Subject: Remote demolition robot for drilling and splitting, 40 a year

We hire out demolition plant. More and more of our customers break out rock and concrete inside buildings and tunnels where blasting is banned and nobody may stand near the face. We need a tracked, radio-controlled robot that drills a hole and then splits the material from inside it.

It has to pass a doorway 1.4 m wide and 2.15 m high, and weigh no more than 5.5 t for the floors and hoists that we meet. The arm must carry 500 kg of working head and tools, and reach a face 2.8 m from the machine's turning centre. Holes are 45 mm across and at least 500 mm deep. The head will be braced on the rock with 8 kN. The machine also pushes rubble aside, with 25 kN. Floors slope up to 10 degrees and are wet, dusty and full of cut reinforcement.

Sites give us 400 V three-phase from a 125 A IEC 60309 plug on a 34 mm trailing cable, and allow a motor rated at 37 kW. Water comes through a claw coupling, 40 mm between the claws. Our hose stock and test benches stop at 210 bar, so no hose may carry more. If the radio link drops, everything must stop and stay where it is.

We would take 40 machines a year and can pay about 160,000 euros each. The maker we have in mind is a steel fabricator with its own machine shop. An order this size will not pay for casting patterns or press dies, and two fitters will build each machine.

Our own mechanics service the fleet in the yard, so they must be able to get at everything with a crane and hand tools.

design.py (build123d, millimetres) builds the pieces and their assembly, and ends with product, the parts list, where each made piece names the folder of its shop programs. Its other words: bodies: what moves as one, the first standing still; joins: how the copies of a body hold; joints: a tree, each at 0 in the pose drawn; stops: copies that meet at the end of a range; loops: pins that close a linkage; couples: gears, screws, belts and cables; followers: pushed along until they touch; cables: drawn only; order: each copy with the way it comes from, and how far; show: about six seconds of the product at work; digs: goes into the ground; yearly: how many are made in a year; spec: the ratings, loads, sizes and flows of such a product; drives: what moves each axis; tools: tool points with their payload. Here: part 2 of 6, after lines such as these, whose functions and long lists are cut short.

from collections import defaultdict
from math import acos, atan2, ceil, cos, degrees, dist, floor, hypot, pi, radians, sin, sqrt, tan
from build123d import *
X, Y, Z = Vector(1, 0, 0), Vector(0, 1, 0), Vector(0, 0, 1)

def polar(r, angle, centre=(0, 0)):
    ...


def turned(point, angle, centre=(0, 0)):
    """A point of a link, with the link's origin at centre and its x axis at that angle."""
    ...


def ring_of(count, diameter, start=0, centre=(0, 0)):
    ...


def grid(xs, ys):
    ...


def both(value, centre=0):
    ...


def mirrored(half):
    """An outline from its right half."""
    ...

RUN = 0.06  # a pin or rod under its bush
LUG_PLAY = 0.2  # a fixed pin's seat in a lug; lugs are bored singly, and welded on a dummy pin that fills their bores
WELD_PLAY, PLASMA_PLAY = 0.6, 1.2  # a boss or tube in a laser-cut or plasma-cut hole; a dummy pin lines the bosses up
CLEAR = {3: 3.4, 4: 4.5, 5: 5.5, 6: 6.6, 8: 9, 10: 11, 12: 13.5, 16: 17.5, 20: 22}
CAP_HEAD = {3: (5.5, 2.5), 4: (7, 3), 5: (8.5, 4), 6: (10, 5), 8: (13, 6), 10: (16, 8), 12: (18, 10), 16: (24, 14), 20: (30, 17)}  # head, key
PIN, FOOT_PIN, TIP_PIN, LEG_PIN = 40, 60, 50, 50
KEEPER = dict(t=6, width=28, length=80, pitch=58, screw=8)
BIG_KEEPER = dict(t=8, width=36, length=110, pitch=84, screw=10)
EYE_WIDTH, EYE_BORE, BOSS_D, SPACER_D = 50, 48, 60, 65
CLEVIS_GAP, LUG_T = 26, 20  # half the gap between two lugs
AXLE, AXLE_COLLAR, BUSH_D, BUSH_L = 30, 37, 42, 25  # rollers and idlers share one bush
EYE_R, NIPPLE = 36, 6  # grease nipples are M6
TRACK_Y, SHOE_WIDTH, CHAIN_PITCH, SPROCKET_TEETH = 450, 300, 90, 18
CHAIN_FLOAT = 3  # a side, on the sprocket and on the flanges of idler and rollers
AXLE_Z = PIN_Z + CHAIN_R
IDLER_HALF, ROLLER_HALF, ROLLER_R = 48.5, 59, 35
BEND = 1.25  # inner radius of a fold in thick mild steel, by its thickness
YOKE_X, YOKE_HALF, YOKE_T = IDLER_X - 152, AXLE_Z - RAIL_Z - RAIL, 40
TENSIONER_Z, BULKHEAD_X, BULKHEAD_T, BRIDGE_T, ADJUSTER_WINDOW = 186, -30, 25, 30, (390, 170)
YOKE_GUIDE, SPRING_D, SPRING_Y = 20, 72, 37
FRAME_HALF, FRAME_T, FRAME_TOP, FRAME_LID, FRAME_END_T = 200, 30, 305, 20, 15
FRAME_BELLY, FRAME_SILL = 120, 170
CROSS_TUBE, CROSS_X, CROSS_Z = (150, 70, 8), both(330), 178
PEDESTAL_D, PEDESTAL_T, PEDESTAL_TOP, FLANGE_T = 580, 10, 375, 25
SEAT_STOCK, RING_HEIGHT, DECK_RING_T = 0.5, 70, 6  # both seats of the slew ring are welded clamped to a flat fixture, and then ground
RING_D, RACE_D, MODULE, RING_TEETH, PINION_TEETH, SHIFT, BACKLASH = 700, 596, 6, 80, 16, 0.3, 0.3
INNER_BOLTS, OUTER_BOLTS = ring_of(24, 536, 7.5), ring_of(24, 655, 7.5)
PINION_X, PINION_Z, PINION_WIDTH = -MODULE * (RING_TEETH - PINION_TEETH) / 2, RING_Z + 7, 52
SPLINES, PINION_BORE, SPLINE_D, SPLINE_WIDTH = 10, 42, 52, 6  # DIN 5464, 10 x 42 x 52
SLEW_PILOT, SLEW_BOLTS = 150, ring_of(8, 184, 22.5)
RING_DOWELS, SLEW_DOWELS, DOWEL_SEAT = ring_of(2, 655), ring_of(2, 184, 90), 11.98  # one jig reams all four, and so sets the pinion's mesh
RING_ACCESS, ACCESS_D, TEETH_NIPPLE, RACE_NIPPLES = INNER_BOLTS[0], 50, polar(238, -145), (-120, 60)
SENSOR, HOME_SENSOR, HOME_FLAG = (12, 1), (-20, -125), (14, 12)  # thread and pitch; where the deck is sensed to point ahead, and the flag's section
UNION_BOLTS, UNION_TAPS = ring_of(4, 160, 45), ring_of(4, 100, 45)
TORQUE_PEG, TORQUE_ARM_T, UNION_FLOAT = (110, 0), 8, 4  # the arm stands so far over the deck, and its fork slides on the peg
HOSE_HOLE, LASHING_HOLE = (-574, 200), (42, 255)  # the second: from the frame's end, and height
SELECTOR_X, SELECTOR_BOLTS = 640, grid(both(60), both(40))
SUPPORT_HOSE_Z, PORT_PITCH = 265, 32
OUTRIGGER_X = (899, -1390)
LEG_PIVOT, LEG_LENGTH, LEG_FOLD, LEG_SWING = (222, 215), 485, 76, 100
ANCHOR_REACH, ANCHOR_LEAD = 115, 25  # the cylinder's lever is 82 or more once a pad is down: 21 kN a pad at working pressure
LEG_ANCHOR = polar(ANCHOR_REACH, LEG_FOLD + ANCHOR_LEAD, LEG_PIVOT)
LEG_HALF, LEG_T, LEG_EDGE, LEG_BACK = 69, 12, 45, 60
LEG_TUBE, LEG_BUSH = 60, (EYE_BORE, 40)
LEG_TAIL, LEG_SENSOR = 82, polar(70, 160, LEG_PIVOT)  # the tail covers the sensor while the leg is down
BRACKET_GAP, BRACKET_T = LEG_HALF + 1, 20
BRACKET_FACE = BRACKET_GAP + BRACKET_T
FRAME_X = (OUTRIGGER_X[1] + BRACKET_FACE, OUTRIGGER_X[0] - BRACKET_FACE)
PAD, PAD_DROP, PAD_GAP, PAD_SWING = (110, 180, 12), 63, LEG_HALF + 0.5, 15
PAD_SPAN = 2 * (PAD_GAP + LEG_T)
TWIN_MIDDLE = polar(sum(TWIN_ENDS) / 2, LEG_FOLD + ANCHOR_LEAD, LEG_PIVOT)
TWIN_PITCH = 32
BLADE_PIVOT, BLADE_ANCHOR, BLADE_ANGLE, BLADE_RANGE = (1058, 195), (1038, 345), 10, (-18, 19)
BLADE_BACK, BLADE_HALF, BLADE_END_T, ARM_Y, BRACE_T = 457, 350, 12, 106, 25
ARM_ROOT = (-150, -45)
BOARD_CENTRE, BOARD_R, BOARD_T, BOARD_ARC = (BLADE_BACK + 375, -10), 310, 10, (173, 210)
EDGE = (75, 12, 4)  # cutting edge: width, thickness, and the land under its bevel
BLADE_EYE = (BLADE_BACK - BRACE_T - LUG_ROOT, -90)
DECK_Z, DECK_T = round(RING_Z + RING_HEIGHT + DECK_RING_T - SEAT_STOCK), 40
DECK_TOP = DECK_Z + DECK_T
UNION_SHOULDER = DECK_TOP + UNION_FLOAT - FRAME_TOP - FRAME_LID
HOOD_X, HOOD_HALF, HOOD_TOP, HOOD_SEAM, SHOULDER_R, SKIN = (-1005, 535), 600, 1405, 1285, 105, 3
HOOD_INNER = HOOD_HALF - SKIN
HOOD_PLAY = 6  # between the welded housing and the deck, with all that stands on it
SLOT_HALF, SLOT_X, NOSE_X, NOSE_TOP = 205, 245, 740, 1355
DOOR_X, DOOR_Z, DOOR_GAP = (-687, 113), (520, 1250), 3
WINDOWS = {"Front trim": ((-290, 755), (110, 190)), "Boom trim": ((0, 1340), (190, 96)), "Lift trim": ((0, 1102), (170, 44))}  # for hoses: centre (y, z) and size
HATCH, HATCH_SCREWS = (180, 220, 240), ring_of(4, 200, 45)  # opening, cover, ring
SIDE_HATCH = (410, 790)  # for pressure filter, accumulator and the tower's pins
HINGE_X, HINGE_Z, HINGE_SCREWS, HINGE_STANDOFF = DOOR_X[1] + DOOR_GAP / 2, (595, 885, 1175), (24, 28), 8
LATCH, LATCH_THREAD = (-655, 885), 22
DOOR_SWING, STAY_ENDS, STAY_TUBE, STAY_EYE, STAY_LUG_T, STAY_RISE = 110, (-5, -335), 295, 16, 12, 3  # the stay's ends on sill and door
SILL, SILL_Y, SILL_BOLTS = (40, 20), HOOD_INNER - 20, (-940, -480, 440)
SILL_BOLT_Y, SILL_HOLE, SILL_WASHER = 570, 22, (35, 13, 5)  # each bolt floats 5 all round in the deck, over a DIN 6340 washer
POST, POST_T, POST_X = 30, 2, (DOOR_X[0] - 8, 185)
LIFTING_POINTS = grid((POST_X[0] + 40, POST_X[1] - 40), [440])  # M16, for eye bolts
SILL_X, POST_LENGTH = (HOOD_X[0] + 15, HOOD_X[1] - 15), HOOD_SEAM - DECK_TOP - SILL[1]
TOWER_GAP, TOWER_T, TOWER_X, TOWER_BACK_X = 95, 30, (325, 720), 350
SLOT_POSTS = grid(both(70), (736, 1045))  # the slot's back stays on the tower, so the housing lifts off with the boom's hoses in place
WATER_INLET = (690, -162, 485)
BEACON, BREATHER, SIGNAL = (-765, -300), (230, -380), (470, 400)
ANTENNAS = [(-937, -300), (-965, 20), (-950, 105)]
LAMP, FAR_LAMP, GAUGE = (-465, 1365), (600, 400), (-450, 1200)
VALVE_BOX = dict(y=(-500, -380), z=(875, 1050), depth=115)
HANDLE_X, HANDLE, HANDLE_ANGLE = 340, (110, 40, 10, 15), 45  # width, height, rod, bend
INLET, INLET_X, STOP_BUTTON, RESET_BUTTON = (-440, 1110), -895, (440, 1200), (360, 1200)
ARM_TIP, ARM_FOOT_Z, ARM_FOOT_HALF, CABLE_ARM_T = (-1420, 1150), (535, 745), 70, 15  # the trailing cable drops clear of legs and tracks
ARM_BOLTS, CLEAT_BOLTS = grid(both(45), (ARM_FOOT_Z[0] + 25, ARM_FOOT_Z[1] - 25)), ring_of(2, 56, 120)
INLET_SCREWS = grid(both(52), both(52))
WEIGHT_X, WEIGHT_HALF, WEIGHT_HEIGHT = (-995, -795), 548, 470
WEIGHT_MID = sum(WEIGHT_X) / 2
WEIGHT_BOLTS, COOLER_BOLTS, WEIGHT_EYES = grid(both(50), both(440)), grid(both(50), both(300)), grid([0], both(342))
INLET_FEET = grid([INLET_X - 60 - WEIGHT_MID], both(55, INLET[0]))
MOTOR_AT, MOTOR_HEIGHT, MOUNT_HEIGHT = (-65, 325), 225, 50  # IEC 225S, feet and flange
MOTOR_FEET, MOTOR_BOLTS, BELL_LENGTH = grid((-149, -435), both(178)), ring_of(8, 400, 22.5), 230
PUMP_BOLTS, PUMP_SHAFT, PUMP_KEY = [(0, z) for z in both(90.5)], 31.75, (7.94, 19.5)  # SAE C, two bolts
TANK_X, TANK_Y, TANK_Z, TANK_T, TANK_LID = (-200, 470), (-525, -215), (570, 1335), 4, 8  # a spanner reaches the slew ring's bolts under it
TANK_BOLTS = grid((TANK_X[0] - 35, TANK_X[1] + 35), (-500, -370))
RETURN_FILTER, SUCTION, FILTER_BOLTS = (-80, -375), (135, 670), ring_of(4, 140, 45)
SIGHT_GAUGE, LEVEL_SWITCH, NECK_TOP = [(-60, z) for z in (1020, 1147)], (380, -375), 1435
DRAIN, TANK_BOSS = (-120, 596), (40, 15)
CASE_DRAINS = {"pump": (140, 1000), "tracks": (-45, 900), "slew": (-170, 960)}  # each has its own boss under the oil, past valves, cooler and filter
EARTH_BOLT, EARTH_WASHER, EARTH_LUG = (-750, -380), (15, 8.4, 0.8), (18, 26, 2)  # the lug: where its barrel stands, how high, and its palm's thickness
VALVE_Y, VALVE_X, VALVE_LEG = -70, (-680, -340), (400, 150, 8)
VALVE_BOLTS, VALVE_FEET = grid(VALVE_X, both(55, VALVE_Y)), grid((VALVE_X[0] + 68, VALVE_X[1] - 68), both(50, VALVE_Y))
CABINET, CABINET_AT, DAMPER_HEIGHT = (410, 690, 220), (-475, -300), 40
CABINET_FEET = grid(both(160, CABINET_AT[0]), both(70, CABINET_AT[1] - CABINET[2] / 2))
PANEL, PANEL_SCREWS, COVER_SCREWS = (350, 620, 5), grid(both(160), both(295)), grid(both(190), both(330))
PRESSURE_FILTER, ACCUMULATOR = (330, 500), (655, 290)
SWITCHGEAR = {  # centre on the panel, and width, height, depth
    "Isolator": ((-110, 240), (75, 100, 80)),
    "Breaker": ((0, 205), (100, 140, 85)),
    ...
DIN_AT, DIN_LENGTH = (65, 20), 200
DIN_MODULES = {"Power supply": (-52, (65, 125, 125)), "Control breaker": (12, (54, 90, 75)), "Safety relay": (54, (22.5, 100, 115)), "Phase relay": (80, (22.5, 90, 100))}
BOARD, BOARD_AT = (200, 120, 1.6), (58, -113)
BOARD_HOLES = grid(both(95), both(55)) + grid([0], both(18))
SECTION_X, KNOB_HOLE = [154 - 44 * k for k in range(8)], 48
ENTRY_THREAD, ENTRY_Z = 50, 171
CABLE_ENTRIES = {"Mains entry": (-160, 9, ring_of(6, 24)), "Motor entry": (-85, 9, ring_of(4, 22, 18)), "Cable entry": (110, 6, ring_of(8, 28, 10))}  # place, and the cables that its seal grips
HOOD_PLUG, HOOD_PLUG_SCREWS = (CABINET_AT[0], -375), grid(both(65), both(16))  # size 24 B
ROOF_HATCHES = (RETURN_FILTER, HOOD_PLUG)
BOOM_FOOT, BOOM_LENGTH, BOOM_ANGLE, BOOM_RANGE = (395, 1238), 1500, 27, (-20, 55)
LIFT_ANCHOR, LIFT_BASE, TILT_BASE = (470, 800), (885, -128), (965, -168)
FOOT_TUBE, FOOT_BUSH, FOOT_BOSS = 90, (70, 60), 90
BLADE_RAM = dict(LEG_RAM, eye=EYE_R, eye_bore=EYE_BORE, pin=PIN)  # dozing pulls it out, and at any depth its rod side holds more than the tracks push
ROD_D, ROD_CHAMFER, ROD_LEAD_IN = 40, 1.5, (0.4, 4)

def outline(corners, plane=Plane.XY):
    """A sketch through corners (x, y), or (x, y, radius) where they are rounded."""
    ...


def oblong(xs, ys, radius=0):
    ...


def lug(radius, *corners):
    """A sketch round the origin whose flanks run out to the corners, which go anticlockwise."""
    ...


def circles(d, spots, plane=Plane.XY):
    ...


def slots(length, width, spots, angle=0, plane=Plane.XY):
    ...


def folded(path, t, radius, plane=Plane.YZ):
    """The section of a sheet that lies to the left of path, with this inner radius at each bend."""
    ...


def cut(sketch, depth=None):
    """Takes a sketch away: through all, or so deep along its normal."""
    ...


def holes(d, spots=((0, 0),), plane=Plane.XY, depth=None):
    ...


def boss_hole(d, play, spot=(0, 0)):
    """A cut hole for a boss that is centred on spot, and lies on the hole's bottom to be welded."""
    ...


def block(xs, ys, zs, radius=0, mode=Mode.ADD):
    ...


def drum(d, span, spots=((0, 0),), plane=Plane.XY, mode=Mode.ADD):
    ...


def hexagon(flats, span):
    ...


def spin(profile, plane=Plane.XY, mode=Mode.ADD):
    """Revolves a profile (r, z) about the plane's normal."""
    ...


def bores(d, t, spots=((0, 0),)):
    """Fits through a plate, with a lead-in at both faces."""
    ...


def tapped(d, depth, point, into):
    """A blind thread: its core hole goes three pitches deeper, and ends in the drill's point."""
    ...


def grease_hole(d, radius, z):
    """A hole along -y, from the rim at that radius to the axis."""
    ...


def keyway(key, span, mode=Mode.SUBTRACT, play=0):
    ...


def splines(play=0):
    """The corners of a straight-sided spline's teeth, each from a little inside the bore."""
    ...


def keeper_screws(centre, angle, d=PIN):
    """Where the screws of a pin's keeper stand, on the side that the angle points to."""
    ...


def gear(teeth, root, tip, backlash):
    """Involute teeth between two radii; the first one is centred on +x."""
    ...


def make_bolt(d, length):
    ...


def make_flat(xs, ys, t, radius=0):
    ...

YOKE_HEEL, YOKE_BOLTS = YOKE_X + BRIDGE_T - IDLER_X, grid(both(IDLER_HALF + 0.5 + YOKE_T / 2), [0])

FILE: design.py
def make_yoke_arm():
    with BuildPart() as p:
        extrude(outline([(YOKE_HEEL, -YOKE_HALF), (32, -YOKE_HALF, 10), (32, YOKE_HALF, 10), (YOKE_HEEL, YOKE_HALF)]), YOKE_T)
        bores(AXLE, YOKE_T)
        tapped(12, 35, (YOKE_HEEL, 0, YOKE_T / 2), X)
        grease_hole(10, YOKE_HALF, YOKE_T / 2)  # set screw
    return p.part


def make_yoke_bridge():
    with BuildPart() as p:
        block(both(IDLER_HALF + YOKE_T), both(YOKE_HALF), (0, BRIDGE_T))
        holes(16, [(0, TENSIONER_Z - AXLE_Z)])
        holes(CLEAR[12], YOKE_BOLTS)
    return p.part


TENSIONER_L = YOKE_X - BULKHEAD_X - BULKHEAD_T


def make_tensioner():
    """Two recoil springs side by side, and the grease cylinder ahead of them."""
    r = SPRING_D / 2
    coils = [c for z in range(26, 280, 22) for c in ((20, z), (r, z + 4), (r, z + 13), (20, z + 17))]
    with BuildPart() as p:
        for span in ((0, 20), (290, 320)):
            block(both(SPRING_Y + r), both(r), span, r - 2)
        for x in both(SPRING_Y):
            spin([(0, 20), (20, 20), *coils, (20, 290), (0, 290)], Plane((x, 0, 0)))
        drum(20, (-50, 0))
        spin([(0, 320), (29, 320), (29, 415), (18, 415), (18, TENSIONER_L), (8, TENSIONER_L), (8, TENSIONER_L + 22), (0, TENSIONER_L + 22)])
    return p.part


# Centre frame


def make_frame_side():
    rear, front = FRAME_X
    with BuildPart() as p:
        extrude(outline([(rear, FRAME_SILL), (-700, FRAME_SILL), (-500, FRAME_BELLY), (500, FRAME_BELLY), (700, FRAME_SILL), (front, FRAME_SILL), (front, FRAME_TOP), (rear, FRAME_TOP)]), FRAME_T)
        for x in CROSS_X:
            block(both(CROSS_TUBE[0] / 2 + 0.5, x), (CROSS_Z - CROSS_TUBE[1] / 2, CROSS_Z + CROSS_TUBE[1] / 2 + 1), (0, FRAME_T), 11, Mode.SUBTRACT)
        holes(70, [HOSE_HOLE])  # travel hoses
        holes(50, grid((rear + LASHING_HOLE[0], front - LASHING_HOLE[0]), LASHING_HOLE[1:]))  # for the shackles that lift and lash the machine
    return p.part


def make_frame_top():
    with BuildPart() as p:
        block(FRAME_X, both(FRAME_HALF - 8), (0, FRAME_LID))
        drum(RACE_D, (0, FRAME_LID))
        holes(100)
        holes(12, UNION_BOLTS)
        holes(CLEAR[10], [(SELECTOR_X + x, y) for x, y in SELECTOR_BOLTS])
    return p.part


def make_belly_plate():
    with BuildPart() as p:
        block(both(480), both(FRAME_HALF - FRAME_T), (0, FRAME_END_T))
        block(both(150), both(110), (0, FRAME_END_T), 60, Mode.SUBTRACT)
    return p.part


def make_pedestal():
    with BuildPart() as p:
        drum(PEDESTAL_D, (0, PEDESTAL_TOP - FRAME_TOP - FRAME_LID))
        holes(PEDESTAL_D - 2 * PEDESTAL_T)
    return p.part


def make_pedestal_flange(t=FLANGE_T - SEAT_STOCK):
    """Two flats keep it clear of the shoes, wherever the chains float."""
    with BuildPart() as p:
        drum(RACE_D, (0, t))
        block(both(RACE_D), both(TRACK_Y - SHOE_WIDTH / 2 - CHAIN_FLOAT - 4), (0, t), mode=Mode.INTERSECT)
        holes(484)
        holes(16, INNER_BOLTS)
    return p.part


def make_slew_ring_inner():
    pitch = MODULE * (RING_TEETH / 2 + SHIFT)
    with BuildPart() as p:
        spin([(200, 0), (RACE_D / 2 - 0.1, 0), (RACE_D / 2 - 0.1, 22), (RACE_D / 2 + 9.9, 32), (RACE_D / 2 - 0.1, 42), (RACE_D / 2 - 0.1, 52), (200, 52)])
        cut(gear(RING_TEETH, pitch - MODULE, pitch + 1.25 * MODULE, -BACKLASH))
        holes(CLEAR[16], INNER_BOLTS)
    return p.part


def make_slew_ring_outer():
    with BuildPart() as p:
        spin([(RACE_D / 2, 10), (RING_D / 2, 10), (RING_D / 2, RING_HEIGHT), (RACE_D / 2, RING_HEIGHT), (RACE_D / 2, 42), (RACE_D / 2 + 10, 32), (RACE_D / 2, 22)])
        holes(16, OUTER_BOLTS)
        holes(12.04, RING_DOWELS, Plane.XY.offset(RING_HEIGHT), -25)
        for angle in RACE_NIPPLES:
            holes(NIPPLE, plane=race_nipple(angle), depth=-10)
    return p.part


def race_nipple(angle):
    return Plane((*polar(RING_D / 2, angle), 32), z_dir=(*polar(1, angle), 0))


def make_union_stem():
    with BuildPart() as p:
        spin([(0, -100), (48, -100), (48, 0), (93, 0), (93, 15), (45, 15), (45, 79.9), (30, 79.9), (30, 250.1), (36, 250.1), (36, 256), (0, 256)])
        holes(CLEAR[12], UNION_BOLTS)
    return p.part


def make_union_housing():
    with BuildPart() as p:
        spin([(30.05, 80), (60, 80), (60, UNION_SHOULDER), (39, UNION_SHOULDER), (39, 250), (30.05, 250)])
        holes(8, UNION_TAPS, Plane.XY.offset(UNION_SHOULDER), -20)
    return p.part


def make_selector_valve():
    with BuildPart() as p:
        block(both(80), both(75), (-75, 0), 4)
        drum(28, both(125), [(x, -40) for x in range(-60, 61, 30)], Plane.XZ)
        holes(10, SELECTOR_BOLTS, depth=-22)
    return p.part


def make_sensor():
    """An inductive switch; z = 0 is its face."""
    with BuildPart() as p:
        drum(SENSOR[0], (0, 55))
        drum(10, (55, 65))
    return p.part


# Outriggers


def across_both(spots):
    return [(s * y, z) for y, z in spots for s in (-1, 1)]


def bracket_plate():
    extrude(outline(mirrored([(272, 163, 50), (272, 250, 60), (245, 385, 52)])), BRACKET_T)
    bores(PIN + LUG_PLAY, BRACKET_T, across_both([LEG_PIVOT]))
    bores(LEG_PIN + LUG_PLAY, BRACKET_T, across_both([LEG_ANCHOR]))


def make_bracket_plate():
    with BuildPart() as p:
        bracket_plate()
        holes(10, across_both([polar(k, LEG_FOLD + ANCHOR_LEAD, TWIN_MIDDLE) for k in both(TWIN_PITCH / 2)]))
    return p.part


def make_bracket_back():
    with BuildPart() as p:
        bracket_plate()
        block(both(50), both(35, SUPPORT_HOSE_Z), (0, BRACKET_T), 15, Mode.SUBTRACT)  # hoses
        holes(SENSOR[0], across_both([LEG_SENSOR]))
    return p.part


def make_bracket_web():
    with BuildPart() as p:
        block(both(BRACKET_GAP), (175, 373), (0, BRACKET_T))
        cut(slots(110, 80, [(0, SUPPORT_HOSE_Z + 5)], 90))
    return p.part


def make_leg_side():
    """x runs from the pivot to the pad; the pad rocks between the heel and the toe under the tip, and the notch clears the anchor's boss and its weld."""
    heel = [turned((x, -PAD_DROP), 90 - LEG_FOLD, (LEG_LENGTH, 0)) for x in (-54, -25)]
    toe = [turned((x, -PAD_DROP), 90 - LEG_FOLD + PAD_SWING, (LEG_LENGTH, 0)) for x in (10, 24)]
    e, anchor = LEG_EDGE, polar(ANCHOR_REACH, ANCHOR_LEAD)
    with BuildPart() as p:
        extrude(outline([(-LEG_TAIL, -16, 8), (-20, -e - 2, 40), (60, -LEG_BACK, 80), (heel[0][0] - 40, -LEG_BACK), *heel, *toe, (LEG_LENGTH + e, e - 5, 35), (185, 140, 20),
                         (anchor[0] + 30, e), (-20, e, 40), (-LEG_TAIL, 16, 8)]), LEG_T)
        cut(slots(SPACER_D + 51, SPACER_D + 11, [polar(20, 130, anchor)], 130))
        boss_hole(LEG_TUBE, WELD_PLAY)
        bores(LEG_PIN + LUG_PLAY, LEG_T, [(LEG_LENGTH, 0)])
    return p.part


def make_pad_ear():
    with BuildPart() as p:
        extrude(lug(40, (-48, -PAD_DROP), (48, -PAD_DROP)), LEG_T)
        bores(LEG_PIN + LUG_PLAY, LEG_T)
    return p.part


def make_pad_rim():
    with BuildPart() as p:
        block(both(PAD[0] / 2), both(PAD[1] / 2), (0, 8), 8)
        block(both(PAD[0] / 2 - 14), both(PAD[1] / 2 - 14), (0, 8), 6, Mode.SUBTRACT)
    return p.part


PAD_GROOVE, CIRCLIP = (PAD_SPAN + 0.3, PAD_SPAN + 2.45), (47, 2)  # DIN 471, 50 x 2: the groove's root and the ring's thickness
PAD_PIN_R = (LEG_PIN - RUN) / 2
PAD_PIN_PROFILE = [(0, -5), (29, -5), (30, -4), (30, 0), (PAD_PIN_R, 0), (PAD_PIN_R, PAD_GROOVE[0]), (CIRCLIP[0] / 2, PAD_GROOVE[0]), (CIRCLIP[0] / 2, PAD_GROOVE[1]),
                   (PAD_PIN_R, PAD_GROOVE[1]), (PAD_PIN_R, PAD_SPAN + 6), (PAD_PIN_R - 1.5, PAD_SPAN + 7.5), (0, PAD_SPAN + 7.5)]


def make_circlip():
    with BuildPart() as p:
        drum(58, (0, CIRCLIP[1]), [(1, 0)])
        holes(CIRCLIP[0])
        block((-35, 0), both(3), (0, CIRCLIP[1]), mode=Mode.SUBTRACT)
    return p.part


# Blade


def make_pivot_lug():
    root = BLADE_PIVOT[0] - OUTRIGGER_X[0] - BRACKET_FACE
    with BuildPart() as p:
        extrude(lug(45, (root, -25), (root, 92)), LUG_T)
        bores(PIN + LUG_PLAY, LUG_T)
        holes(KEEPER["screw"], keeper_screws((0, 0), 0))
    return p.part


def make_blade_arm():
    with BuildPart() as p:
        extrude(lug(EYE_R, *grid([BLADE_BACK], ARM_ROOT)), EYE_WIDTH)
        bores(EYE_BORE, EYE_WIDTH)
        grease_hole(NIPPLE, EYE_R, EYE_WIDTH / 2)
        holes(PIN + 6, [BLADE_EYE])  # lets the cylinder's pin through
    return p.part


def make_blade_brace():
    """It takes the cylinder's push from its lugs to the arms."""
    return make_flat(both(ARM_Y - EYE_WIDTH / 2), (ARM_ROOT[0], ARM_ROOT[1] + 10), BRACE_T)


def make_mouldboard():
    with BuildPart() as p:
        with BuildSketch():
            Circle(BOARD_R + BOARD_T)
            Circle(BOARD_R, mode=Mode.SUBTRACT)
            Polygon((0, 0), *[polar(2 * BOARD_R, a) for a in BOARD_ARC], align=None, mode=Mode.INTERSECT)
        extrude(amount=2 * (BLADE_HALF - BLADE_END_T))
    return p.part


EDGE_ROOT = polar(BOARD_R, BOARD_ARC[1], BOARD_CENTRE)
EDGE_WAY = BOARD_ARC[1] + 90


def make_cutting_edge():
    """Its face is z = 0, and the edge lies along y = 0."""
    width, t, land = EDGE
    with BuildPart() as p:
        extrude(outline([(0, 0), (width, 0), (width, t), (t - land, t), (0, land)], Plane.YZ), 2 * (BLADE_HALF - BLADE_END_T))
    return p.part


BACK_TOP = 28
BACK_LIP = BOARD_CENTRE[0] - BLADE_BACK - sqrt((BOARD_R + BOARD_T) ** 2 - (BACK_TOP - 8 - BOARD_CENTRE[1]) ** 2)
BACK_PATH = [(0, BACK_LIP), (0, 0), (190, 0), (266, 48), (241, 116)]


def make_blade_back():
    with BuildPart() as p:
        extrude(folded(BACK_PATH, 8, BEND * 8), 2 * (BLADE_HALF - BLADE_END_T))
    return p.part


def make_blade_end():
    top, middle = (polar(BOARD_R - 4, a, BOARD_CENTRE) for a in (BOARD_ARC[0] - 1, sum(BOARD_ARC) / 2))
    low = polar(BOARD_R - 4, BOARD_ARC[1], BOARD_CENTRE)
    with BuildPart() as p:
        with BuildSketch():
            with BuildLine():
                Polyline(top, (BLADE_BACK - 5, top[1]), (BLADE_BACK - 5, -166), (BLADE_BACK + 45, -249), polar(EDGE[0], EDGE_WAY, low), low)
                ThreePointArc(low, middle, top)
            make_face()
        extrude(amount=BLADE_END_T)
    return p.part


GUARD_SCREWS, GUARD_LENGTH = grid([0], both(13)), 170
GUARD_HEIGHT, GUARD_HALF = BLADE_RAM["collar"] / 2 + 6, BLADE_RAM["collar"] / 2 + 9


def guard_post_outline():
    """A saddle that sits on the rod."""
    return outline(oblong((12, GUARD_HEIGHT), both(24))) - circles(ROD_D + 1, [(0, 0)])


def make_guard_post():
    with BuildPart() as p:
        extrude(guard_post_outline(), LUG_T)
        for _, y in GUARD_SCREWS:
            tapped(8, 15, (GUARD_HEIGHT, y, LUG_T / 2), -X)
    return p.part


def make_rod_guard():
    """A channel that lies on its back here."""
    with BuildPart() as p:
        extrude(folded([(-GUARD_HALF, 32), (-GUARD_HALF, 0), (GUARD_HALF, 0), (GUARD_HALF, 32)], 3, 3, Plane.YZ.offset(-20)), GUARD_LENGTH)
        holes(CLEAR[8], GUARD_SCREWS)
    return p.part


# Deck and tower

DECK_FRONT, DECK_HALF = HOOD_X[1] - SKIN - HOOD_PLAY, HOOD_INNER - HOOD_PLAY
TOWER_HEEL = 365
MOUNTS = [(MOTOR_AT[0] + x, MOTOR_AT[1] + y) for x, y in MOTOR_FEET]


def make_deck():
    rear, front, outer, nose = HOOD_X[0] + SKIN + HOOD_PLAY, NOSE_X - SKIN - HOOD_PLAY, TOWER_GAP + TOWER_T + 0.5, SLOT_HALF + SKIN + HOOD_PLAY
    with BuildPart() as p:
        extrude(outline([(rear, -DECK_HALF), (DECK_FRONT, -DECK_HALF), (DECK_FRONT, -outer), (TOWER_HEEL, -outer), (TOWER_HEEL, -TOWER_GAP), (TOWER_X[1] - 12, -TOWER_GAP),
                         (TOWER_X[1] - 12, TOWER_GAP), (TOWER_HEEL, TOWER_GAP), (TOWER_HEEL, outer), (DECK_FRONT, outer), (DECK_FRONT, nose),
                         (front, nose, 8), (front, DECK_HALF, 8), (rear, DECK_HALF)]), DECK_T)
        holes(130)  # rotary union
        holes(SLEW_PILOT + 1, [(PINION_X, 0)])
        holes(CLEAR[16], OUTER_BOLTS)
        holes(CLEAR[20], [(WEIGHT_MID + x, y) for x, y in WEIGHT_BOLTS])
        holes(SILL_HOLE, grid(SILL_BOLTS, both(SILL_BOLT_Y)))
        holes(16, MOUNTS + [PRESSURE_FILTER, ACCUMULATOR, TORQUE_PEG])
        holes(12, [(PINION_X + x, y) for x, y in SLEW_BOLTS] + TANK_BOLTS + VALVE_FEET)
        holes(10, CABINET_FEET)
        holes(8, [EARTH_BOLT])
        holes(DOWEL_SEAT, RING_DOWELS + [(PINION_X + x, y) for x, y in SLEW_DOWELS])
        holes(ACCESS_D, [RING_ACCESS])  # slewing brings each bolt of the inner ring under it
        holes(NIPPLE, [TEETH_NIPPLE])
        holes(SENSOR[0], [HOME_SENSOR])
    return p.part


def make_deck_ring(t=DECK_RING_T - SEAT_STOCK):
    """The raised seat under the deck; z runs down."""
    with BuildPart() as p:
        drum(RING_D + 10, (0, t))
        holes(RACE_D + 4)
        holes(CLEAR[16] + 1, OUTER_BOLTS)
        holes(CLEAR[12], RING_DOWELS)
    return p.part


def make_tower_side():
    rear, front = TOWER_X
    with BuildPart() as p:
        extrude(outline([(rear, DECK_TOP), (TOWER_HEEL + 2, DECK_TOP), (TOWER_HEEL + 2, 440), (front, 440, 10), (front - 8, 560), (700, 820, 200), (663, 958, 100), (503, 1175, 60),
                         (468, 1312, 65), (rear, 1312, 65)]), TOWER_T)
        boss_hole(FOOT_BOSS, PLASMA_PLAY, BOOM_FOOT)
        boss_hole(BOSS_D, PLASMA_PLAY, LIFT_ANCHOR)
        holes(BIG_KEEPER["screw"], keeper_screws(BOOM_FOOT, -90, FOOT_PIN))
        holes(KEEPER["screw"], keeper_screws(LIFT_ANCHOR, -90))
    return p.part


def make_tower_back():
    with BuildPart() as p:
        block(both(TOWER_GAP), (560, 1080), (0, LUG_T))
        holes(CLEAR[10], SLOT_POSTS)
    return p.part


def make_torque_arm():
    """A ring on the union's housing, with a fork round the head of a screw in the deck: it passes torque, and no side or end load."""
    reach, fork = TORQUE_PEG[0], CAP_HEAD[16][0] + 2
    with BuildPart() as p:
        extrude(lug(62, *grid([reach + 22], both(28))), TORQUE_ARM_T)
        cut(slots(80, fork, [(reach + 20, 0)]))
        holes(80)
        holes(CLEAR[8], UNION_TAPS)
    return p.part


def make_slew_gearbox():
    """z = 0 is the top of the deck."""
    with BuildPart() as p:
        spin([(30.05, -27), (SLEW_PILOT / 2, -27), (SLEW_PILOT / 2, 0), (105, 0), (105, 20), (72, 20), (72, 170), (60, 180), (60, 230), (48, 230), (48, 340), (0, 340), (0, 60), (30.05, 60)])
        block(both(35), (-75, -40), (245, 325), 4)
        holes(CLEAR[12], SLEW_BOLTS)
        holes(12.04, SLEW_DOWELS)
    return p.part


def make_slew_shaft():
    low = PINION_Z - DECK_TOP
    with BuildPart() as p:
        spin([(0, low + 1), (PINION_BORE / 2 - 0.01, low + 1), (PINION_BORE / 2 - 0.01, low + PINION_WIDTH), (30, low + PINION_WIDTH), (30, 59.9), (0, 59.9)])
        extrude(outline(splines(0.04), Plane.XY.offset(low + 1)), PINION_WIDTH - 1)
        drum(12, (low, low + 32), mode=Mode.SUBTRACT)
    return p.part


PINION_R = MODULE * (PINION_TEETH / 2 + SHIFT)


def make_pinion():
    with BuildPart() as p:
        extrude(gear(PINION_TEETH, PINION_R - 1.25 * MODULE, PINION_R + MODULE, BACKLASH), PINION_WIDTH)
        holes(PINION_BORE)
        cut(outline(splines()))
    return p.part


def make_pinion_plate():
    with BuildPart() as p:
        drum(62, (0, 8))
        holes(CLEAR[12])
    return p.part


def make_counterweight():
    with BuildPart() as p:
        block(both((WEIGHT_X[1] - WEIGHT_X[0]) / 2), both(WEIGHT_HALF), (0, WEIGHT_HEIGHT))
        for x, y in WEIGHT_BOLTS:
            tapped(20, 40, (x, y, 0), Z)
        for x, y in COOLER_BOLTS + INLET_FEET:
            tapped(10, 22, (x, y, WEIGHT_HEIGHT), -Z)
        for x, y in WEIGHT_EYES:
            tapped(20, 40, (x, y, WEIGHT_HEIGHT), -Z)
        for y, z in ARM_BOLTS:
            tapped(16, 30, (WEIGHT_X[0] - WEIGHT_MID, y, z - DECK_TOP), X)
    return p.part


def make_eye_bolt():
    """DIN 580, M20."""
    with BuildPart() as p:
        spin([(0, -30), (10, -30), (10, 0), (20, 0), (20, 8), (14, 16), (0, 16)])
        with Locations((0, 0, 35)):
            Torus(28, 8, rotation=(90, 0, 0))
    return p.part


def make_inlet_bracket():
    """It lies on the face away from the inlet; y runs down to its foot."""
    foot = INLET[1] - DECK_TOP - WEIGHT_HEIGHT
    with BuildPart() as p:
        extrude(folded([(-72, 0), (foot, 0), (foot, 92)], 8, BEND * 8, Plane.YZ.offset(-75)), 150)
        holes(90)
        holes(CLEAR[6], INLET_SCREWS)
        holes(CLEAR[10], [(y - INLET[0], INLET_X + 8 - WEIGHT_MID - x) for x, y in INLET_FEET], Plane.XZ)
    return p.part


def make_cable_arm():
    root = WEIGHT_X[0] - LUG_T - ARM_TIP[0]
    with BuildPart() as p:
        extrude(lug(48, (root, ARM_FOOT_Z[0] + 10 - ARM_TIP[1]), (root, ARM_FOOT_Z[1] - 10 - ARM_TIP[1])), CABLE_ARM_T)
        holes(10, CLEAT_BOLTS)
    return p.part


def make_cable_arm_foot():
    with BuildPart() as p:
        block(both(ARM_FOOT_HALF), ARM_FOOT_Z, (0, LUG_T), 10)
        holes(CLEAR[16], ARM_BOLTS)
    return p.part


def make_cable_cleat():
    with BuildPart() as p:
        block(both(39), both(25), (0, 55), 4)
        holes(34, [(0, 27.5)], Plane.XZ)
        holes(CLEAR[10], ring_of(2, dist(*CLEAT_BOLTS)))
    return p.part


def make_water_bracket():
    root = -TOWER_GAP - TOWER_T - WATER_INLET[1]
    with BuildPart() as p:
        extrude(lug(24, *grid([root], both(28))), 10)
        holes(LATCH_THREAD + 0.5)
    return p.part


def make_water_coupling():
    """A claw coupling, 40 between its claws, with a bulkhead thread and a hose tail."""
    with BuildPart() as p:
        spin([(5, -50), (7, -50), (7, -22), (LATCH_THREAD / 2, -22), (LATCH_THREAD / 2, 0), (16, 0), (16, 12), (20, 18), (20, 28), (5, 28)])
        for side in (-1, 1):
            block((side * 18, side * 27), both(7), (20, 28))
            block((side * 20, side * 27), both(7), (28, 42))
    return p.part


# Power unit, along x from the motor's flange


def make_motor():
    fins = [c for a in range(-20, 201, 10) for c in (polar(195, a - 2.5), polar(220, a - 1), polar(220, a + 1), polar(195, a + 2.5))]
    with BuildPart() as p:
        spin([(30.05, 5), (175, 5), (175, 0), (225, 0), (225, -20), (150, -20), (150, -75), (195, -85), (195, -520), (220, -520), (220, -640), (190, -665), (0, -665), (0, -560), (30.05, -560)], Plane.YZ)
        extrude(outline(fins, Plane.YZ.offset(-515)), 430)
        drum(60.1, (-560, 5), plane=Plane.YZ, mode=Mode.SUBTRACT)
        drum(221.6, (-420.5, -179.5), plane=Plane.YZ, mode=Mode.SUBTRACT)
        for side in (-1, 1):
            block((-480, -105), (side * 110, side * 212), (-MOTOR_HEIGHT, 28 - MOTOR_HEIGHT))
            block((-480, -105), (side * 110, side * 140), (-MOTOR_HEIGHT, -120))
        block((-310, -110), both(105), (190, 325), 15)  # terminal box
        holes(CLEAR[16], MOTOR_FEET, Plane.XY.offset(-MOTOR_HEIGHT), 28)
        holes(18.5, MOTOR_BOLTS, Plane.YZ, -20)
    return p.part


def make_motor_shaft():
    with BuildPart() as p:
        drum(60, (-559.9, 140))
        drum(220, (-420, -180))
        keyway((18, 34.4), (65, 135), Mode.ADD, 0.04)
    return p.part


def make_jaw_coupling():
    with BuildPart() as p:
        spin([(30, 60), (52, 60), (52, 125), (67, 125), (67, 148), (64, 148), (64, 158), (67, 158), (67, 180), (45, 180), (45, 220), (PUMP_SHAFT / 2, 220), (PUMP_SHAFT / 2, 165), (20, 165), (20, 140), (30, 140)])
        keyway((18, 34.4), (60, 140))
        keyway(PUMP_KEY, (165, 220))
    return p.part


def make_bell_housing():
    with BuildPart() as p:
        spin([(175.05, 0), (225, 0), (225, 20), (178, 20), (115, BELL_LENGTH - 25), (115, BELL_LENGTH), (63.5, BELL_LENGTH), (63.5, BELL_LENGTH - 6), (74, BELL_LENGTH - 6),
              (74, BELL_LENGTH - 30), (104, BELL_LENGTH - 30), (166, 16), (166, 6), (175.05, 6)], Plane.YZ)
        holes(16, MOTOR_BOLTS, Plane.YZ)
        holes(16, PUMP_BOLTS, Plane.YZ.offset(BELL_LENGTH), -30)
    return p.part


def make_pump():
    """x = 0 is its flange."""
    with BuildPart() as p:
        extrude(slots(215, 140, [(0, 0)], 90, Plane.YZ), 20)
        drum(126.95, (-6, 0), plane=Plane.YZ)
        extrude(outline(oblong(both(85), both(70), 35), Plane.YZ.offset(20)), 190)
        extrude(outline(oblong(both(100), both(70), 15), Plane.YZ.offset(210)), 70)
        block((120, 270), both(30), (68, 125), 5)  # load-sensing regulator and power limiter
        drum(PUMP_SHAFT + 0.1, (-6, 150), plane=Plane.YZ, mode=Mode.SUBTRACT)
        drum(101, (69.9, 150), plane=Plane.YZ, mode=Mode.SUBTRACT)
        holes(CLEAR[16], PUMP_BOLTS, Plane.YZ, 20)
    return p.part


def make_pump_shaft():
    with BuildPart() as p:
        drum(PUMP_SHAFT - 0.02, (-60, 70))
        drum(100, (70, 149.9))  # cylinder block
        keyway(PUMP_KEY, (-56, -14), Mode.ADD, 0.04)
    return p.part


def make_rubber_mount(d, height, thread):
    with BuildPart() as p:
        spin([(0, -1.5 * thread), (thread / 2, -1.5 * thread), (thread / 2, 0), (d / 2, 0), (d / 2, 4), (d / 2 - 3, height / 2), (d / 2, height - 4), (d / 2, height),
              (thread / 2, height), (thread / 2, height - 1.6 * thread), (0, height - 1.6 * thread)])
    return p.part


# Tank

TANK_LENGTH, TANK_WIDTH, TANK_HEIGHT = TANK_X[1] - TANK_X[0], TANK_Y[1] - TANK_Y[0], TANK_Z[1] - TANK_Z[0] - TANK_LID - TANK_T


def tank_wall(ports):
    """A long wall with one end wall folded on; x runs up the tank, y along it."""
    extrude(folded([(TANK_T, 0), (TANK_LENGTH, 0), (TANK_LENGTH, TANK_WIDTH)], TANK_T, TANK_T), TANK_HEIGHT)
    for d, spots in ports:
        holes(d, spots, depth=TANK_T)


def make_tank_outer_wall():
    with BuildPart() as p:
        tank_wall([(16, [(z - TANK_Z[0] - TANK_T, x - TANK_X[0]) for x, z in (*SIGHT_GAUGE, DRAIN)])])
    return p.part

def make_tank_inner_wall():
    with BuildPart() as p:
        tank_wall([(d, [(z - TANK_Z[0] - TANK_T, TANK_X[1] - x)]) for d, spots in ((104, [SUCTION]), (16, CASE_DRAINS.values())) for x, z in spots])
    return p.part


def make_tank_floor():
    with BuildPart() as p:
        block(TANK_X, TANK_Y, (0, TANK_T), 4)
    return p.part


def make_tank_lid():
    with BuildPart() as p:
        block(TANK_X, TANK_Y, (0, TANK_LID), 4)
        holes(104, [RETURN_FILTER])
        holes(8, [(RETURN_FILTER[0] + x, RETURN_FILTER[1] + y) for x, y in FILTER_BOLTS])
        holes(32, [BREATHER])
        holes(20, [LEVEL_SWITCH])
    return p.part


BAFFLE_X, BAFFLE = 20, mirrored([(TANK_WIDTH / 2 - TANK_T - 40, 0), (TANK_WIDTH / 2 - TANK_T, 40), (TANK_WIDTH / 2 - TANK_T, 520)])


def make_tank_baffle():
    with BuildPart() as p:
        extrude(outline(BAFFLE), TANK_T)
    return p.part


def make_hollow_bolt():
    """Lets oil from the tank into the gauge."""
    with BuildPart() as p:
        add(make_bolt(12, 25))
        holes(5, depth=-25)
        holes(4, [(0, -GAUGE_SEAT / 2)], Plane.XZ)
    return p.part


def make_tank_foot():
    with BuildPart() as p:
        extrude(folded([(-20, 0), (35, 0), (35, 80)], 8, BEND * 8, Plane.YZ.offset(-95)), 190)
        holes(CLEAR[12], grid(both((TANK_BOLTS[1][1] - TANK_BOLTS[0][1]) / 2), [0]), depth=8)
    return p.part


def make_filter_pad():
    with BuildPart() as p:
        drum(170, (0, 15))
        holes(104)
        holes(8, FILTER_BOLTS)
    return p.part


NECK_D, NECK_L = 42, NECK_TOP - TANK_Z[1]
NECK_PROFILE = [(16, 0), (NECK_D / 2, 0), (NECK_D / 2, NECK_L - 1), (NECK_D / 2 - 1, NECK_L), (18, NECK_L), (18, NECK_L - 22), (16, NECK_L - 22)]


def make_tank_filter(depth):
    with BuildPart() as p:
        spin([(0, -depth), (45, -depth), (50, -depth + 10), (50, 0), (82, 0), (82, 10), (52, 10), (52, 45), (40, 55), (0, 55)])
        drum(40, (0, 80), [(0, 30)], Plane.YZ)  # side port
        holes(CLEAR[8], FILTER_BOLTS)
    return p.part


def make_breather():
    with BuildPart() as p:
        spin([(10, -16), (18, -16), (18, 0), (22, 0), (22, 14), (40, 22), (46, 45), (46, 52), (49, 52), (49, 60), (46, 60), (44, 90), (38, 96), (0, 96), (0, 20), (10, 20)])
        drum(16, (-85, -30), [(0, 42)], Plane.YZ)
        drum(28, (-105, -85), [(0, 42)], Plane.YZ)
    return p.part


GAUGE_PITCH, GAUGE_SEAT = SIGHT_GAUGE[1][1] - SIGHT_GAUGE[0][1], 6


def make_sight_gauge():
    with BuildPart() as p:
        extrude(slots(GAUGE_PITCH + 36, 34, [(0, 0)], 90), 12)
        holes(12.5, grid([0], both(GAUGE_PITCH / 2)))
        holes(29, grid([0], both(GAUGE_PITCH / 2)), Plane.XY.offset(GAUGE_SEAT), 12)
    return p.part


def make_gauge_pad():
    with BuildPart() as p:
        extrude(slots(GAUGE_PITCH + 40, 40, [(0, 0)], 90), 12)
        holes(12, grid([0], both(GAUGE_PITCH / 2)))
    return p.part


def make_level_switch():
    with BuildPart() as p:
        spin([(0, -330), (8, -330), (8, -12), (10, -12), (10, 0), (18, 0), (18, 45), (0, 45)])
    return p.part


# Valves, cooler and cabinet


def make_valve_leg():
    height, width, t = VALVE_LEG
    with BuildPart() as p:
        extrude(folded([(-25, 0), (38, 0), (38, height - t), (95, height - t)], t, BEND * t, Plane.YZ.offset(-width / 2)), width)
        holes(CLEAR[12], grid(both(50), [0]), depth=t)
        holes(CLEAR[10], grid(both(55), [VALVE_FEET[0][0] - VALVE_X[0]]))
    return p.part


def make_valve_bank():
    half = (VALVE_X[1] - VALVE_X[0]) / 2
    with BuildPart() as p:
        block(both(half + 20), both(70), (0, 16), 5)
        block(both(210), both(42), (16, 115), 4)
        for x in SECTION_X:
            block(both(17, x), (42, 135), (35, 105), 4)  # actuator
            drum(20, (115, 130), [(x, y) for y in both(20)])
        holes(10, grid(both(half), both(55)), depth=16)
    return p.part


def make_oil_cooler():
    with BuildPart() as p:
        block(both(65), both(320), (0, 6), 8)
        block((-80, -15), both(270), (6, 290))
        block((-15, 25), both(175), (6, 290))
        drum(270, (25, 70), [(0, 148)], Plane.YZ)
        drum(110, (70, 130), [(0, 148)], Plane.YZ)
        cut(slots(480, 8, [(0, z) for z in range(30, 280, 20)], plane=Plane.YZ.offset(-80)), 6)
        holes(CLEAR[10], COOLER_BOLTS)
    return p.part


def make_pressure_filter():
    with BuildPart() as p:
        spin([(0, -24), (8, -24), (8, 0), (48, 0), (48, 80), (40, 80), (40, 310), (28, 330), (0, 330)])
    return p.part


def make_accumulator():
    with BuildPart() as p:
        spin([(0, -24), (8, -24), (8, 0), (35, 0), (35, 50), (20, 50), (20, 65), (72, 65, 50), (72, 240, 55), (12, 240), (12, 260), (0, 260)])
    return p.part


def make_cabinet():
    """Its back is z = 0, and y is up."""
    width, height, depth = CABINET
    with BuildPart() as p:
        block(both(width / 2), both(height / 2), (0, depth), 4)
        block(both(width / 2 - 2), both(height / 2 - 2), (2, depth - 8), 2, Mode.SUBTRACT)
        block(both(width / 2 - 26), both(height / 2 - 26), (2, depth), 6, Mode.SUBTRACT)
        drum(16, (2, 18), PANEL_SCREWS)
        holes(6, PANEL_SCREWS, Plane.XY.offset(4), 14)
        holes(6, COVER_SCREWS, Plane.XY.offset(depth - 8), 8)
        holes(CLEAR[10], [(x - CABINET_AT[0], CABINET_AT[1] - y) for x, y in CABINET_FEET], Plane.XZ.offset(height / 2), -2)
        top, middle = Plane.XZ.offset(-height / 2), CABINET_AT[1] - HOOD_PLUG[1]
        holes(ENTRY_THREAD + 0.5, [(x, ENTRY_Z) for x, *_ in CABLE_ENTRIES.values()], top, 2)
        block(both(72), (height / 2 - 8, height / 2), both(24, middle))
        block(both(56), (height / 2 - 8, height / 2), both(18, middle), mode=Mode.SUBTRACT)
        holes(4, [(x, middle + y) for x, y in HOOD_PLUG_SCREWS], top, 8)
    return p.part


def make_cabinet_cover():
    with BuildPart() as p:
        block(both(CABINET[0] / 2), both(CABINET[1] / 2), (0, 2), 4)
        holes(CLEAR[6], COVER_SCREWS)
        holes(KNOB_HOLE, [SWITCHGEAR["Isolator"][0]])
    return p.part


def make_cable_entry(name="Cable entry"):
    """A gland whose seal has a hole for each cable."""
    _, d, spots = CABLE_ENTRIES[name]
    with BuildPart() as p:
        for span in ((0, 8), (12, 26)):
            hexagon(56, span)
        spin([(0, -12), (ENTRY_THREAD / 2, -12), (ENTRY_THREAD / 2, 26), (27, 26), (21, 36), (0, 36)])
        holes(d, spots)
    return p.part


def make_earth_lug():
    reach, high, t = EARTH_LUG
    with BuildPart() as p:
        extrude(slots(reach + 16, 16, [(reach / 2, 0)]), t)
        drum(10, (t, high), [(reach, 0)])
        holes(EARTH_WASHER[1])
    return p.part


def make_hood_socket():
    with BuildPart() as p:
        block(both(70), both(21.5), (0, 4), 4)
        block(both(59), both(21.5), (4, 29), 4)
        block(both(55), both(17), (-10, 0))
        holes(CLEAR[4], HOOD_PLUG_SCREWS)
    return p.part


def make_hood_plug():
    with BuildPart() as p:
        block(both(59), both(21.5), (29, 95), 4)
        for side in (-1, 1):
            block(both(35), (side * 21.5, side * 26), (14, 46))  # locking lever
    return p.part


def make_lipped_ring(hole, t):
    """A grommet for a hole in a sheet that lies between z = 0 and t."""
    r = hole / 2
    with BuildPart() as p:
        spin([(r - 4, -2), (r + 2.5, -2), (r + 2.5, 0), (r, 0), (r, t), (r + 2.5, t), (r + 2.5, t + 2), (r - 4, t + 2)])
    return p.part


def gear_screws(name):
    (x, y), (_, height, _) = SWITCHGEAR[name]
    return grid([x], both(height / 2 + 8, y))


DIN_SCREWS = grid(both(DIN_LENGTH / 2 - 12, DIN_AT[0]), [DIN_AT[1]])
STANDOFFS = [(BOARD_AT[0] + x, BOARD_AT[1] + y) for x, y in BOARD_HOLES]


def make_mounting_panel():
    with BuildPart() as p:
        block(both(PANEL[0] / 2), both(PANEL[1] / 2), (0, PANEL[2]), 5)
        holes(CLEAR[6], PANEL_SCREWS)
        holes(5, [spot for name in SWITCHGEAR for spot in gear_screws(name)] + DIN_SCREWS)
        holes(3, STANDOFFS)
    return p.part


def make_switchgear(name):
    width, height, depth = SWITCHGEAR[name][1]
    with BuildPart() as p:
        block(both(width / 2), both(height / 2 + 16), (0, 4), 4)
        block(both(width / 2), both(height / 2), (4, 0.7 * depth))
        block(both(width / 2 - 4), both(height / 2 - 22), (0.7 * depth, depth), 3)
        holes(CLEAR[5], grid([0], both(height / 2 + 8)))
        holes(10, grid((-width / 3, 0, width / 3), both(height / 2 - 11)), Plane.XY.offset(0.7 * depth), -8)  # terminals
    return p.part


def make_isolator():
    with BuildPart() as p:
        add(make_switchgear("Isolator"))
        drum(12.1, (50, 80), mode=Mode.SUBTRACT)
    return p.part


def make_isolator_knob():
    """It reaches through the cabinet's cover."""
    with BuildPart() as p:
        spin([(0, 50.1), (6, 50.1), (6, 185), (19.9, 185), (19.9, 208), (0, 208)])
        block(both(5), both(19), (208, 228), 3)
    return p.part


def make_din_rail():
    """EN 60715 top-hat rail, 35 x 7.5."""
    with BuildPart() as p:
        extrude(outline(mirrored([(13.5, 0), (13.5, 6.5), (17.5, 6.5), (17.5, 7.5), (12.5, 7.5), (12.5, 1)]), Plane.YZ), DIN_LENGTH / 2, both=True)
        holes(CLEAR[5], grid(both(DIN_LENGTH / 2 - 12), [0]))
    return p.part


def make_din_module(name):
    width, height, depth = DIN_MODULES[name][1]
    with BuildPart() as p:
        extrude(outline(mirrored([(17.5, 7.5), (17.5, 6.5), (16.8, 6.5), (17.5, 4), (height / 2, 4), (height / 2, depth - 20), (height / 2 - 15, depth)]), Plane.YZ), width / 2, both=True)
    return p.part


def make_controller_board():
    with BuildPart() as p:
        block(both(BOARD[0] / 2), both(BOARD[1] / 2), (0, BOARD[2]))
        holes(3.2, BOARD_HOLES)
    return p.part


def make_standoff():
    with BuildPart() as p:
        hexagon(5.5, (0, 12))
        drum(3, (-6, 0))
        drum(3, (4, 12), mode=Mode.SUBTRACT)
    return p.part


# Housing


def hinge_screws(side):
    return [(HINGE_X + side * HINGE_SCREWS[0], z + dz) for z in HINGE_Z for dz in both(HINGE_SCREWS[1])]


def make_side_panel(hatch=False):
    with BuildPart() as p:
        block(HOOD_X, (DECK_Z, HOOD_SEAM), (0, SKIN))
        block((DOOR_X[0] - DOOR_GAP, DOOR_X[1] + DOOR_GAP), (DOOR_Z[0] - DOOR_GAP, DOOR_Z[1] + DOOR_GAP), (0, SKIN), 8, Mode.SUBTRACT)
        holes(CLEAR[6], hinge_screws(1))
        if hatch:
            holes(HATCH[1] + 2, [SIDE_HATCH])
    return p.part


def make_door():
    with BuildPart() as p:
        block(DOOR_X, DOOR_Z, (0, SKIN), 5)
        holes(CLEAR[6], hinge_screws(-1))
        holes(LATCH_THREAD + 0.5, [LATCH])
    return p.part


def make_hinge_strip():
    with BuildPart() as p:
        block(both(15), (DOOR_Z[0] + 20, DOOR_Z[1] - 20), (0, 8), 3)
        holes(6, [(0, z) for _, z in hinge_screws(1)])
    return p.part


def make_stay_lug():
    with BuildPart() as p:
        block(both(15), (SILL_Y - HOOD_INNER, 15), (0, STAY_LUG_T), 2)
        holes(8)
    return p.part


def stay_eye():
    holes(20)
    drum(20, (0, STAY_EYE - 0.2))
    holes(10.1)


def make_stay_tube():
    with BuildPart() as p:
        drum(15, (4, STAY_TUBE), [(0, 10)], Plane.YZ)
        block((STAY_TUBE - 35, STAY_TUBE), both(8), (10, 24), 2)  # ratchet and its release
        drum(10.1, (20, STAY_TUBE), [(0, 10)], Plane.YZ, Mode.SUBTRACT)
        stay_eye()
    return p.part


def make_stay_rod():
    with BuildPart() as p:
        drum(10, (STAY_ENDS[1] - STAY_ENDS[0] + 20.1, -4), [(0, 10 - STAY_RISE)], Plane.YZ)
        stay_eye()
    return p.part


def make_shoulder_screw():
    """ISO 7379, 10 x 16; z = 0 is its shoulder."""
    with BuildPart() as p:
        spin([(0, -10), (4, -10), (4, 0), (5, 0), (5, STAY_EYE), (8, STAY_EYE), (8, STAY_EYE + 7), (0, STAY_EYE + 7)])
        cut(outline(ring_of(6, 5 / cos(pi / 6)), Plane.XY.offset(STAY_EYE + 3)), 4)
    return p.part


def roof_half(side):
    """It lies on its back here: y runs out from the middle seam, z down. The far half has its x turned round."""
    extrude(folded([(0, 0), (HOOD_HALF, 0), (HOOD_HALF, HOOD_TOP - HOOD_SEAM)], SKIN, SHOULDER_R - SKIN, Plane.YZ.offset(min(side * x for x in HOOD_X))), HOOD_X[1] - HOOD_X[0])
    block((side * SLOT_X, side * (HOOD_X[1] + 20)), (-20, SLOT_HALF), (0, SKIN), 3, Mode.SUBTRACT)
    holes(CLEAR[16], [(side * x, y) for x, y in LIFTING_POINTS])


BEACON_SCREWS = ring_of(2, 60)


def make_near_roof():
    seen = lambda spots: [(x, -y) for x, y in spots]
    with BuildPart() as p:
        roof_half(1)
        holes(16.5, seen([a for a in ANTENNAS if a[1] < 0] + [BEACON]))
        holes(CLEAR[6], seen([(BEACON[0] + x, BEACON[1] + y) for x, y in BEACON_SCREWS]))
        holes(NECK_D + 2 * HOOD_PLAY, seen([BREATHER]))
        holes(HATCH[1] + 2, seen(ROOF_HATCHES))
    return p.part


def make_hatch_ring():
    with BuildPart() as p:
        drum(HATCH[2], (0, 8))
        holes(HATCH[0])
        holes(6, HATCH_SCREWS)
    return p.part


def make_hatch_cover():
    with BuildPart() as p:
        drum(HATCH[1], (0, SKIN))
        holes(CLEAR[6], HATCH_SCREWS)
    return p.part


def window(name, grow=0, span=(0, SKIN), mode=Mode.SUBTRACT, centre=None):
    (y, z), (width, height) = centre or WINDOWS[name][0], WINDOWS[name][1]
    block(both(width / 2 + grow, y), both(height / 2 + grow, z), span, 20 + grow, mode)


def make_trim(name):
    """A rubber lining for the edge of a window."""
    with BuildPart() as p:
        for grow, span in ((2.5, (-2, 0)), (0, (0, SKIN)), (2.5, (SKIN, SKIN + 2))):
            window(name, grow, span, Mode.ADD, (0, 0))
        window(name, -4, (-2, SKIN + 2), centre=(0, 0))
    return p.part


def make_far_roof():
    with BuildPart() as p:
        roof_half(-1)
        holes(16.5, [(-x, y) for x, y in ANTENNAS + [SIGNAL] if y > 0])
    return p.part


ROOF_INNER, SHOULDER_INNER = HOOD_TOP - SKIN, SHOULDER_R - SKIN
LAMP_SCREWS = grid(both(40), [-22])


def make_rear_wall():
    with BuildPart() as p:
        extrude(outline(mirrored([(HOOD_INNER, DECK_Z), (HOOD_INNER, ROOF_INNER, SHOULDER_INNER)])), SKIN)
        cut(slots(150, 11, grid((-170, 0, 170), range(DECK_TOP + WEIGHT_HEIGHT + 20, DECK_TOP + WEIGHT_HEIGHT + 310, 24))))
        holes(180, [INLET])
        holes(22.5, [STOP_BUTTON, RESET_BUTTON])
        block(both(ARM_FOOT_HALF + HOOD_PLAY), (DECK_Z - 20, ARM_FOOT_Z[1] + HOOD_PLAY), (0, SKIN), 13, Mode.SUBTRACT)
    return p.part


def make_front_wall():
    with BuildPart() as p:
        extrude(outline([(-HOOD_INNER, DECK_Z), (-SLOT_HALF, DECK_Z), (-SLOT_HALF, ROOF_INNER), (-HOOD_INNER, ROOF_INNER, SHOULDER_INNER)]), SKIN)
        holes(CLEAR[8], [(LAMP[0] + y, LAMP[1] + z) for y, z in LAMP_SCREWS])
        holes(16.5, [GAUGE, (LAMP[0], LAMP[1] - 22), VALVE_LEAD])
        window("Front trim")
    return p.part


def make_brow():
    with BuildPart() as p:
        extrude(outline([(SLOT_HALF, 1200), (HOOD_INNER, 1200), (HOOD_INNER, ROOF_INNER, SHOULDER_INNER), (SLOT_HALF, ROOF_INNER)]), SKIN)
    return p.part


SLOT_Z = DECK_TOP + 15


def make_slot_back():
    with BuildPart() as p:
        block(both(SLOT_HALF - HOOD_PLAY), (SLOT_Z, ROOF_INNER - HOOD_PLAY), (0, SKIN))
        holes(CLEAR[10], SLOT_POSTS)
        window("Boom trim")
        window("Lift trim")
        cut(slots(300, 11, [(0, z) for z in range(SLOT_Z + 80, SLOT_Z + 500, 28) if abs(z - SLOT_POSTS[0][1]) > 28]))  # cooling air
    return p.part


def make_slot_cheek():
    with BuildPart() as p:
        block((SLOT_X - SKIN, HOOD_X[1] - SKIN), (SLOT_Z, ROOF_INNER), (0, SKIN))
        holes(FOOT_PIN + 12, [BOOM_FOOT, LIFT_ANCHOR])  # the tower's pins are drawn through these
    return p.part


def make_nose():
    """Its front lies on z = 0; x runs up, y outward."""
    depth = NOSE_X - HOOD_X[1]
    with BuildPart() as p:
        extrude(folded([(SLOT_HALF, depth), (SLOT_HALF, 0), (HOOD_HALF, 0), (HOOD_HALF, depth)], SKIN, 6, Plane.YZ.offset(DECK_Z)), NOSE_TOP - SKIN - DECK_Z)
    return p.part


def make_nose_lid():
    with BuildPart() as p:
        extrude(outline([(HOOD_X[1], SLOT_HALF), (NOSE_X, SLOT_HALF, 9), (NOSE_X, HOOD_HALF, 9), (HOOD_X[1], HOOD_HALF)]), SKIN)
        holes(CLEAR[8], [(FAR_LAMP[0] - 10, FAR_LAMP[1] + y) for y, _ in LAMP_SCREWS])
        holes(16.5, [(FAR_LAMP[0] - 10, FAR_LAMP[1])])
    return p.part


SILL_TAPS = {12: grid(SILL_BOLTS, [SILL_Y - SILL_BOLT_Y]), 8: [(EARTH_BOLT[0], 0)]}


def make_sill():
    with BuildPart() as p:
        block(SILL_X, both(SILL[0] / 2), (0, SILL[1]))
        for d, spots in SILL_TAPS.items():
            holes(d, spots)
    return p.part


WATER_VALVE_X = 30
WATER_VALVE_SCREWS = [(VALVE_BOX["z"][0] + z, VALVE_BOX["depth"] - WATER_VALVE_X) for z in (70, 110)]
VALVE_LEAD = (sum(VALVE_BOX["y"]) / 2, VALVE_BOX["z"][1] - 40)


def make_valve_box():
    """Its front lies on z = 0; x runs up."""
    (near, far), (low, high), depth = VALVE_BOX.values()
    with BuildPart() as p:
        extrude(folded([(near, depth), (near, 0), (far, 0), (far, depth)], SKIN, 6, Plane.YZ.offset(low)), high - low - SKIN)
        holes(CLEAR[8], WATER_VALVE_SCREWS, Plane.XZ.offset(-near), -SKIN)
    return p.part


def make_valve_box_lid():
    (near, far), depth = VALVE_BOX["y"], VALVE_BOX["depth"]
    with BuildPart() as p:
        extrude(outline([(0, near), (depth, near, 9), (depth, far, 9), (0, far)]), SKIN)
    return p.part


def make_water_valve():
    with BuildPart() as p:
        block(both(20), both(35), (0, 50), 3)
        drum(34, (50, 95))
        holes(8, grid([0], both(20)), depth=16)
    return p.part


def make_handle():
    width, height, d, radius = HANDLE
    with BuildPart() as p:
        with BuildLine(Plane.XZ) as path:
            FilletPolyline((-width / 2, 0), (-width / 2, height), (width / 2, height), (width / 2, 0), radius=radius)
        sweep(circles(d, [(-width / 2, 0)]), path.line)
    return p.part


def make_hinge_leaf(side):
    """z is the hinge's axis; the leaf lies on the panel at y = HINGE_STANDOFF, toward side."""
    knuckles = ((-45, -15.1), (15.1, 45)) if side > 0 else ((-15, 15),)
    with BuildPart() as p:
        extrude(outline(oblong(sorted((side * 7.5, side * 38)), both(45), 3), Plane.XZ.offset(-HINGE_STANDOFF)), 3)
        for span in knuckles:
            drum(13, span)
            block((0, side * 12), (2, HINGE_STANDOFF - 1), span)
        if side > 0:
            drum(7, both(45))
        else:
            holes(7.1)
        holes(CLEAR[6], grid([side * HINGE_SCREWS[0]], both(HINGE_SCREWS[1])), Plane.XZ)
    return p.part


CAM_Z = -SKIN - POST - 0.8


def make_latch_body():
    with BuildPart() as p:
        spin([(6.05, -20), (LATCH_THREAD / 2, -20), (LATCH_THREAD / 2, 0), (16, 0), (16, 4), (13, 8), (6.05, 8)])
    return p.part
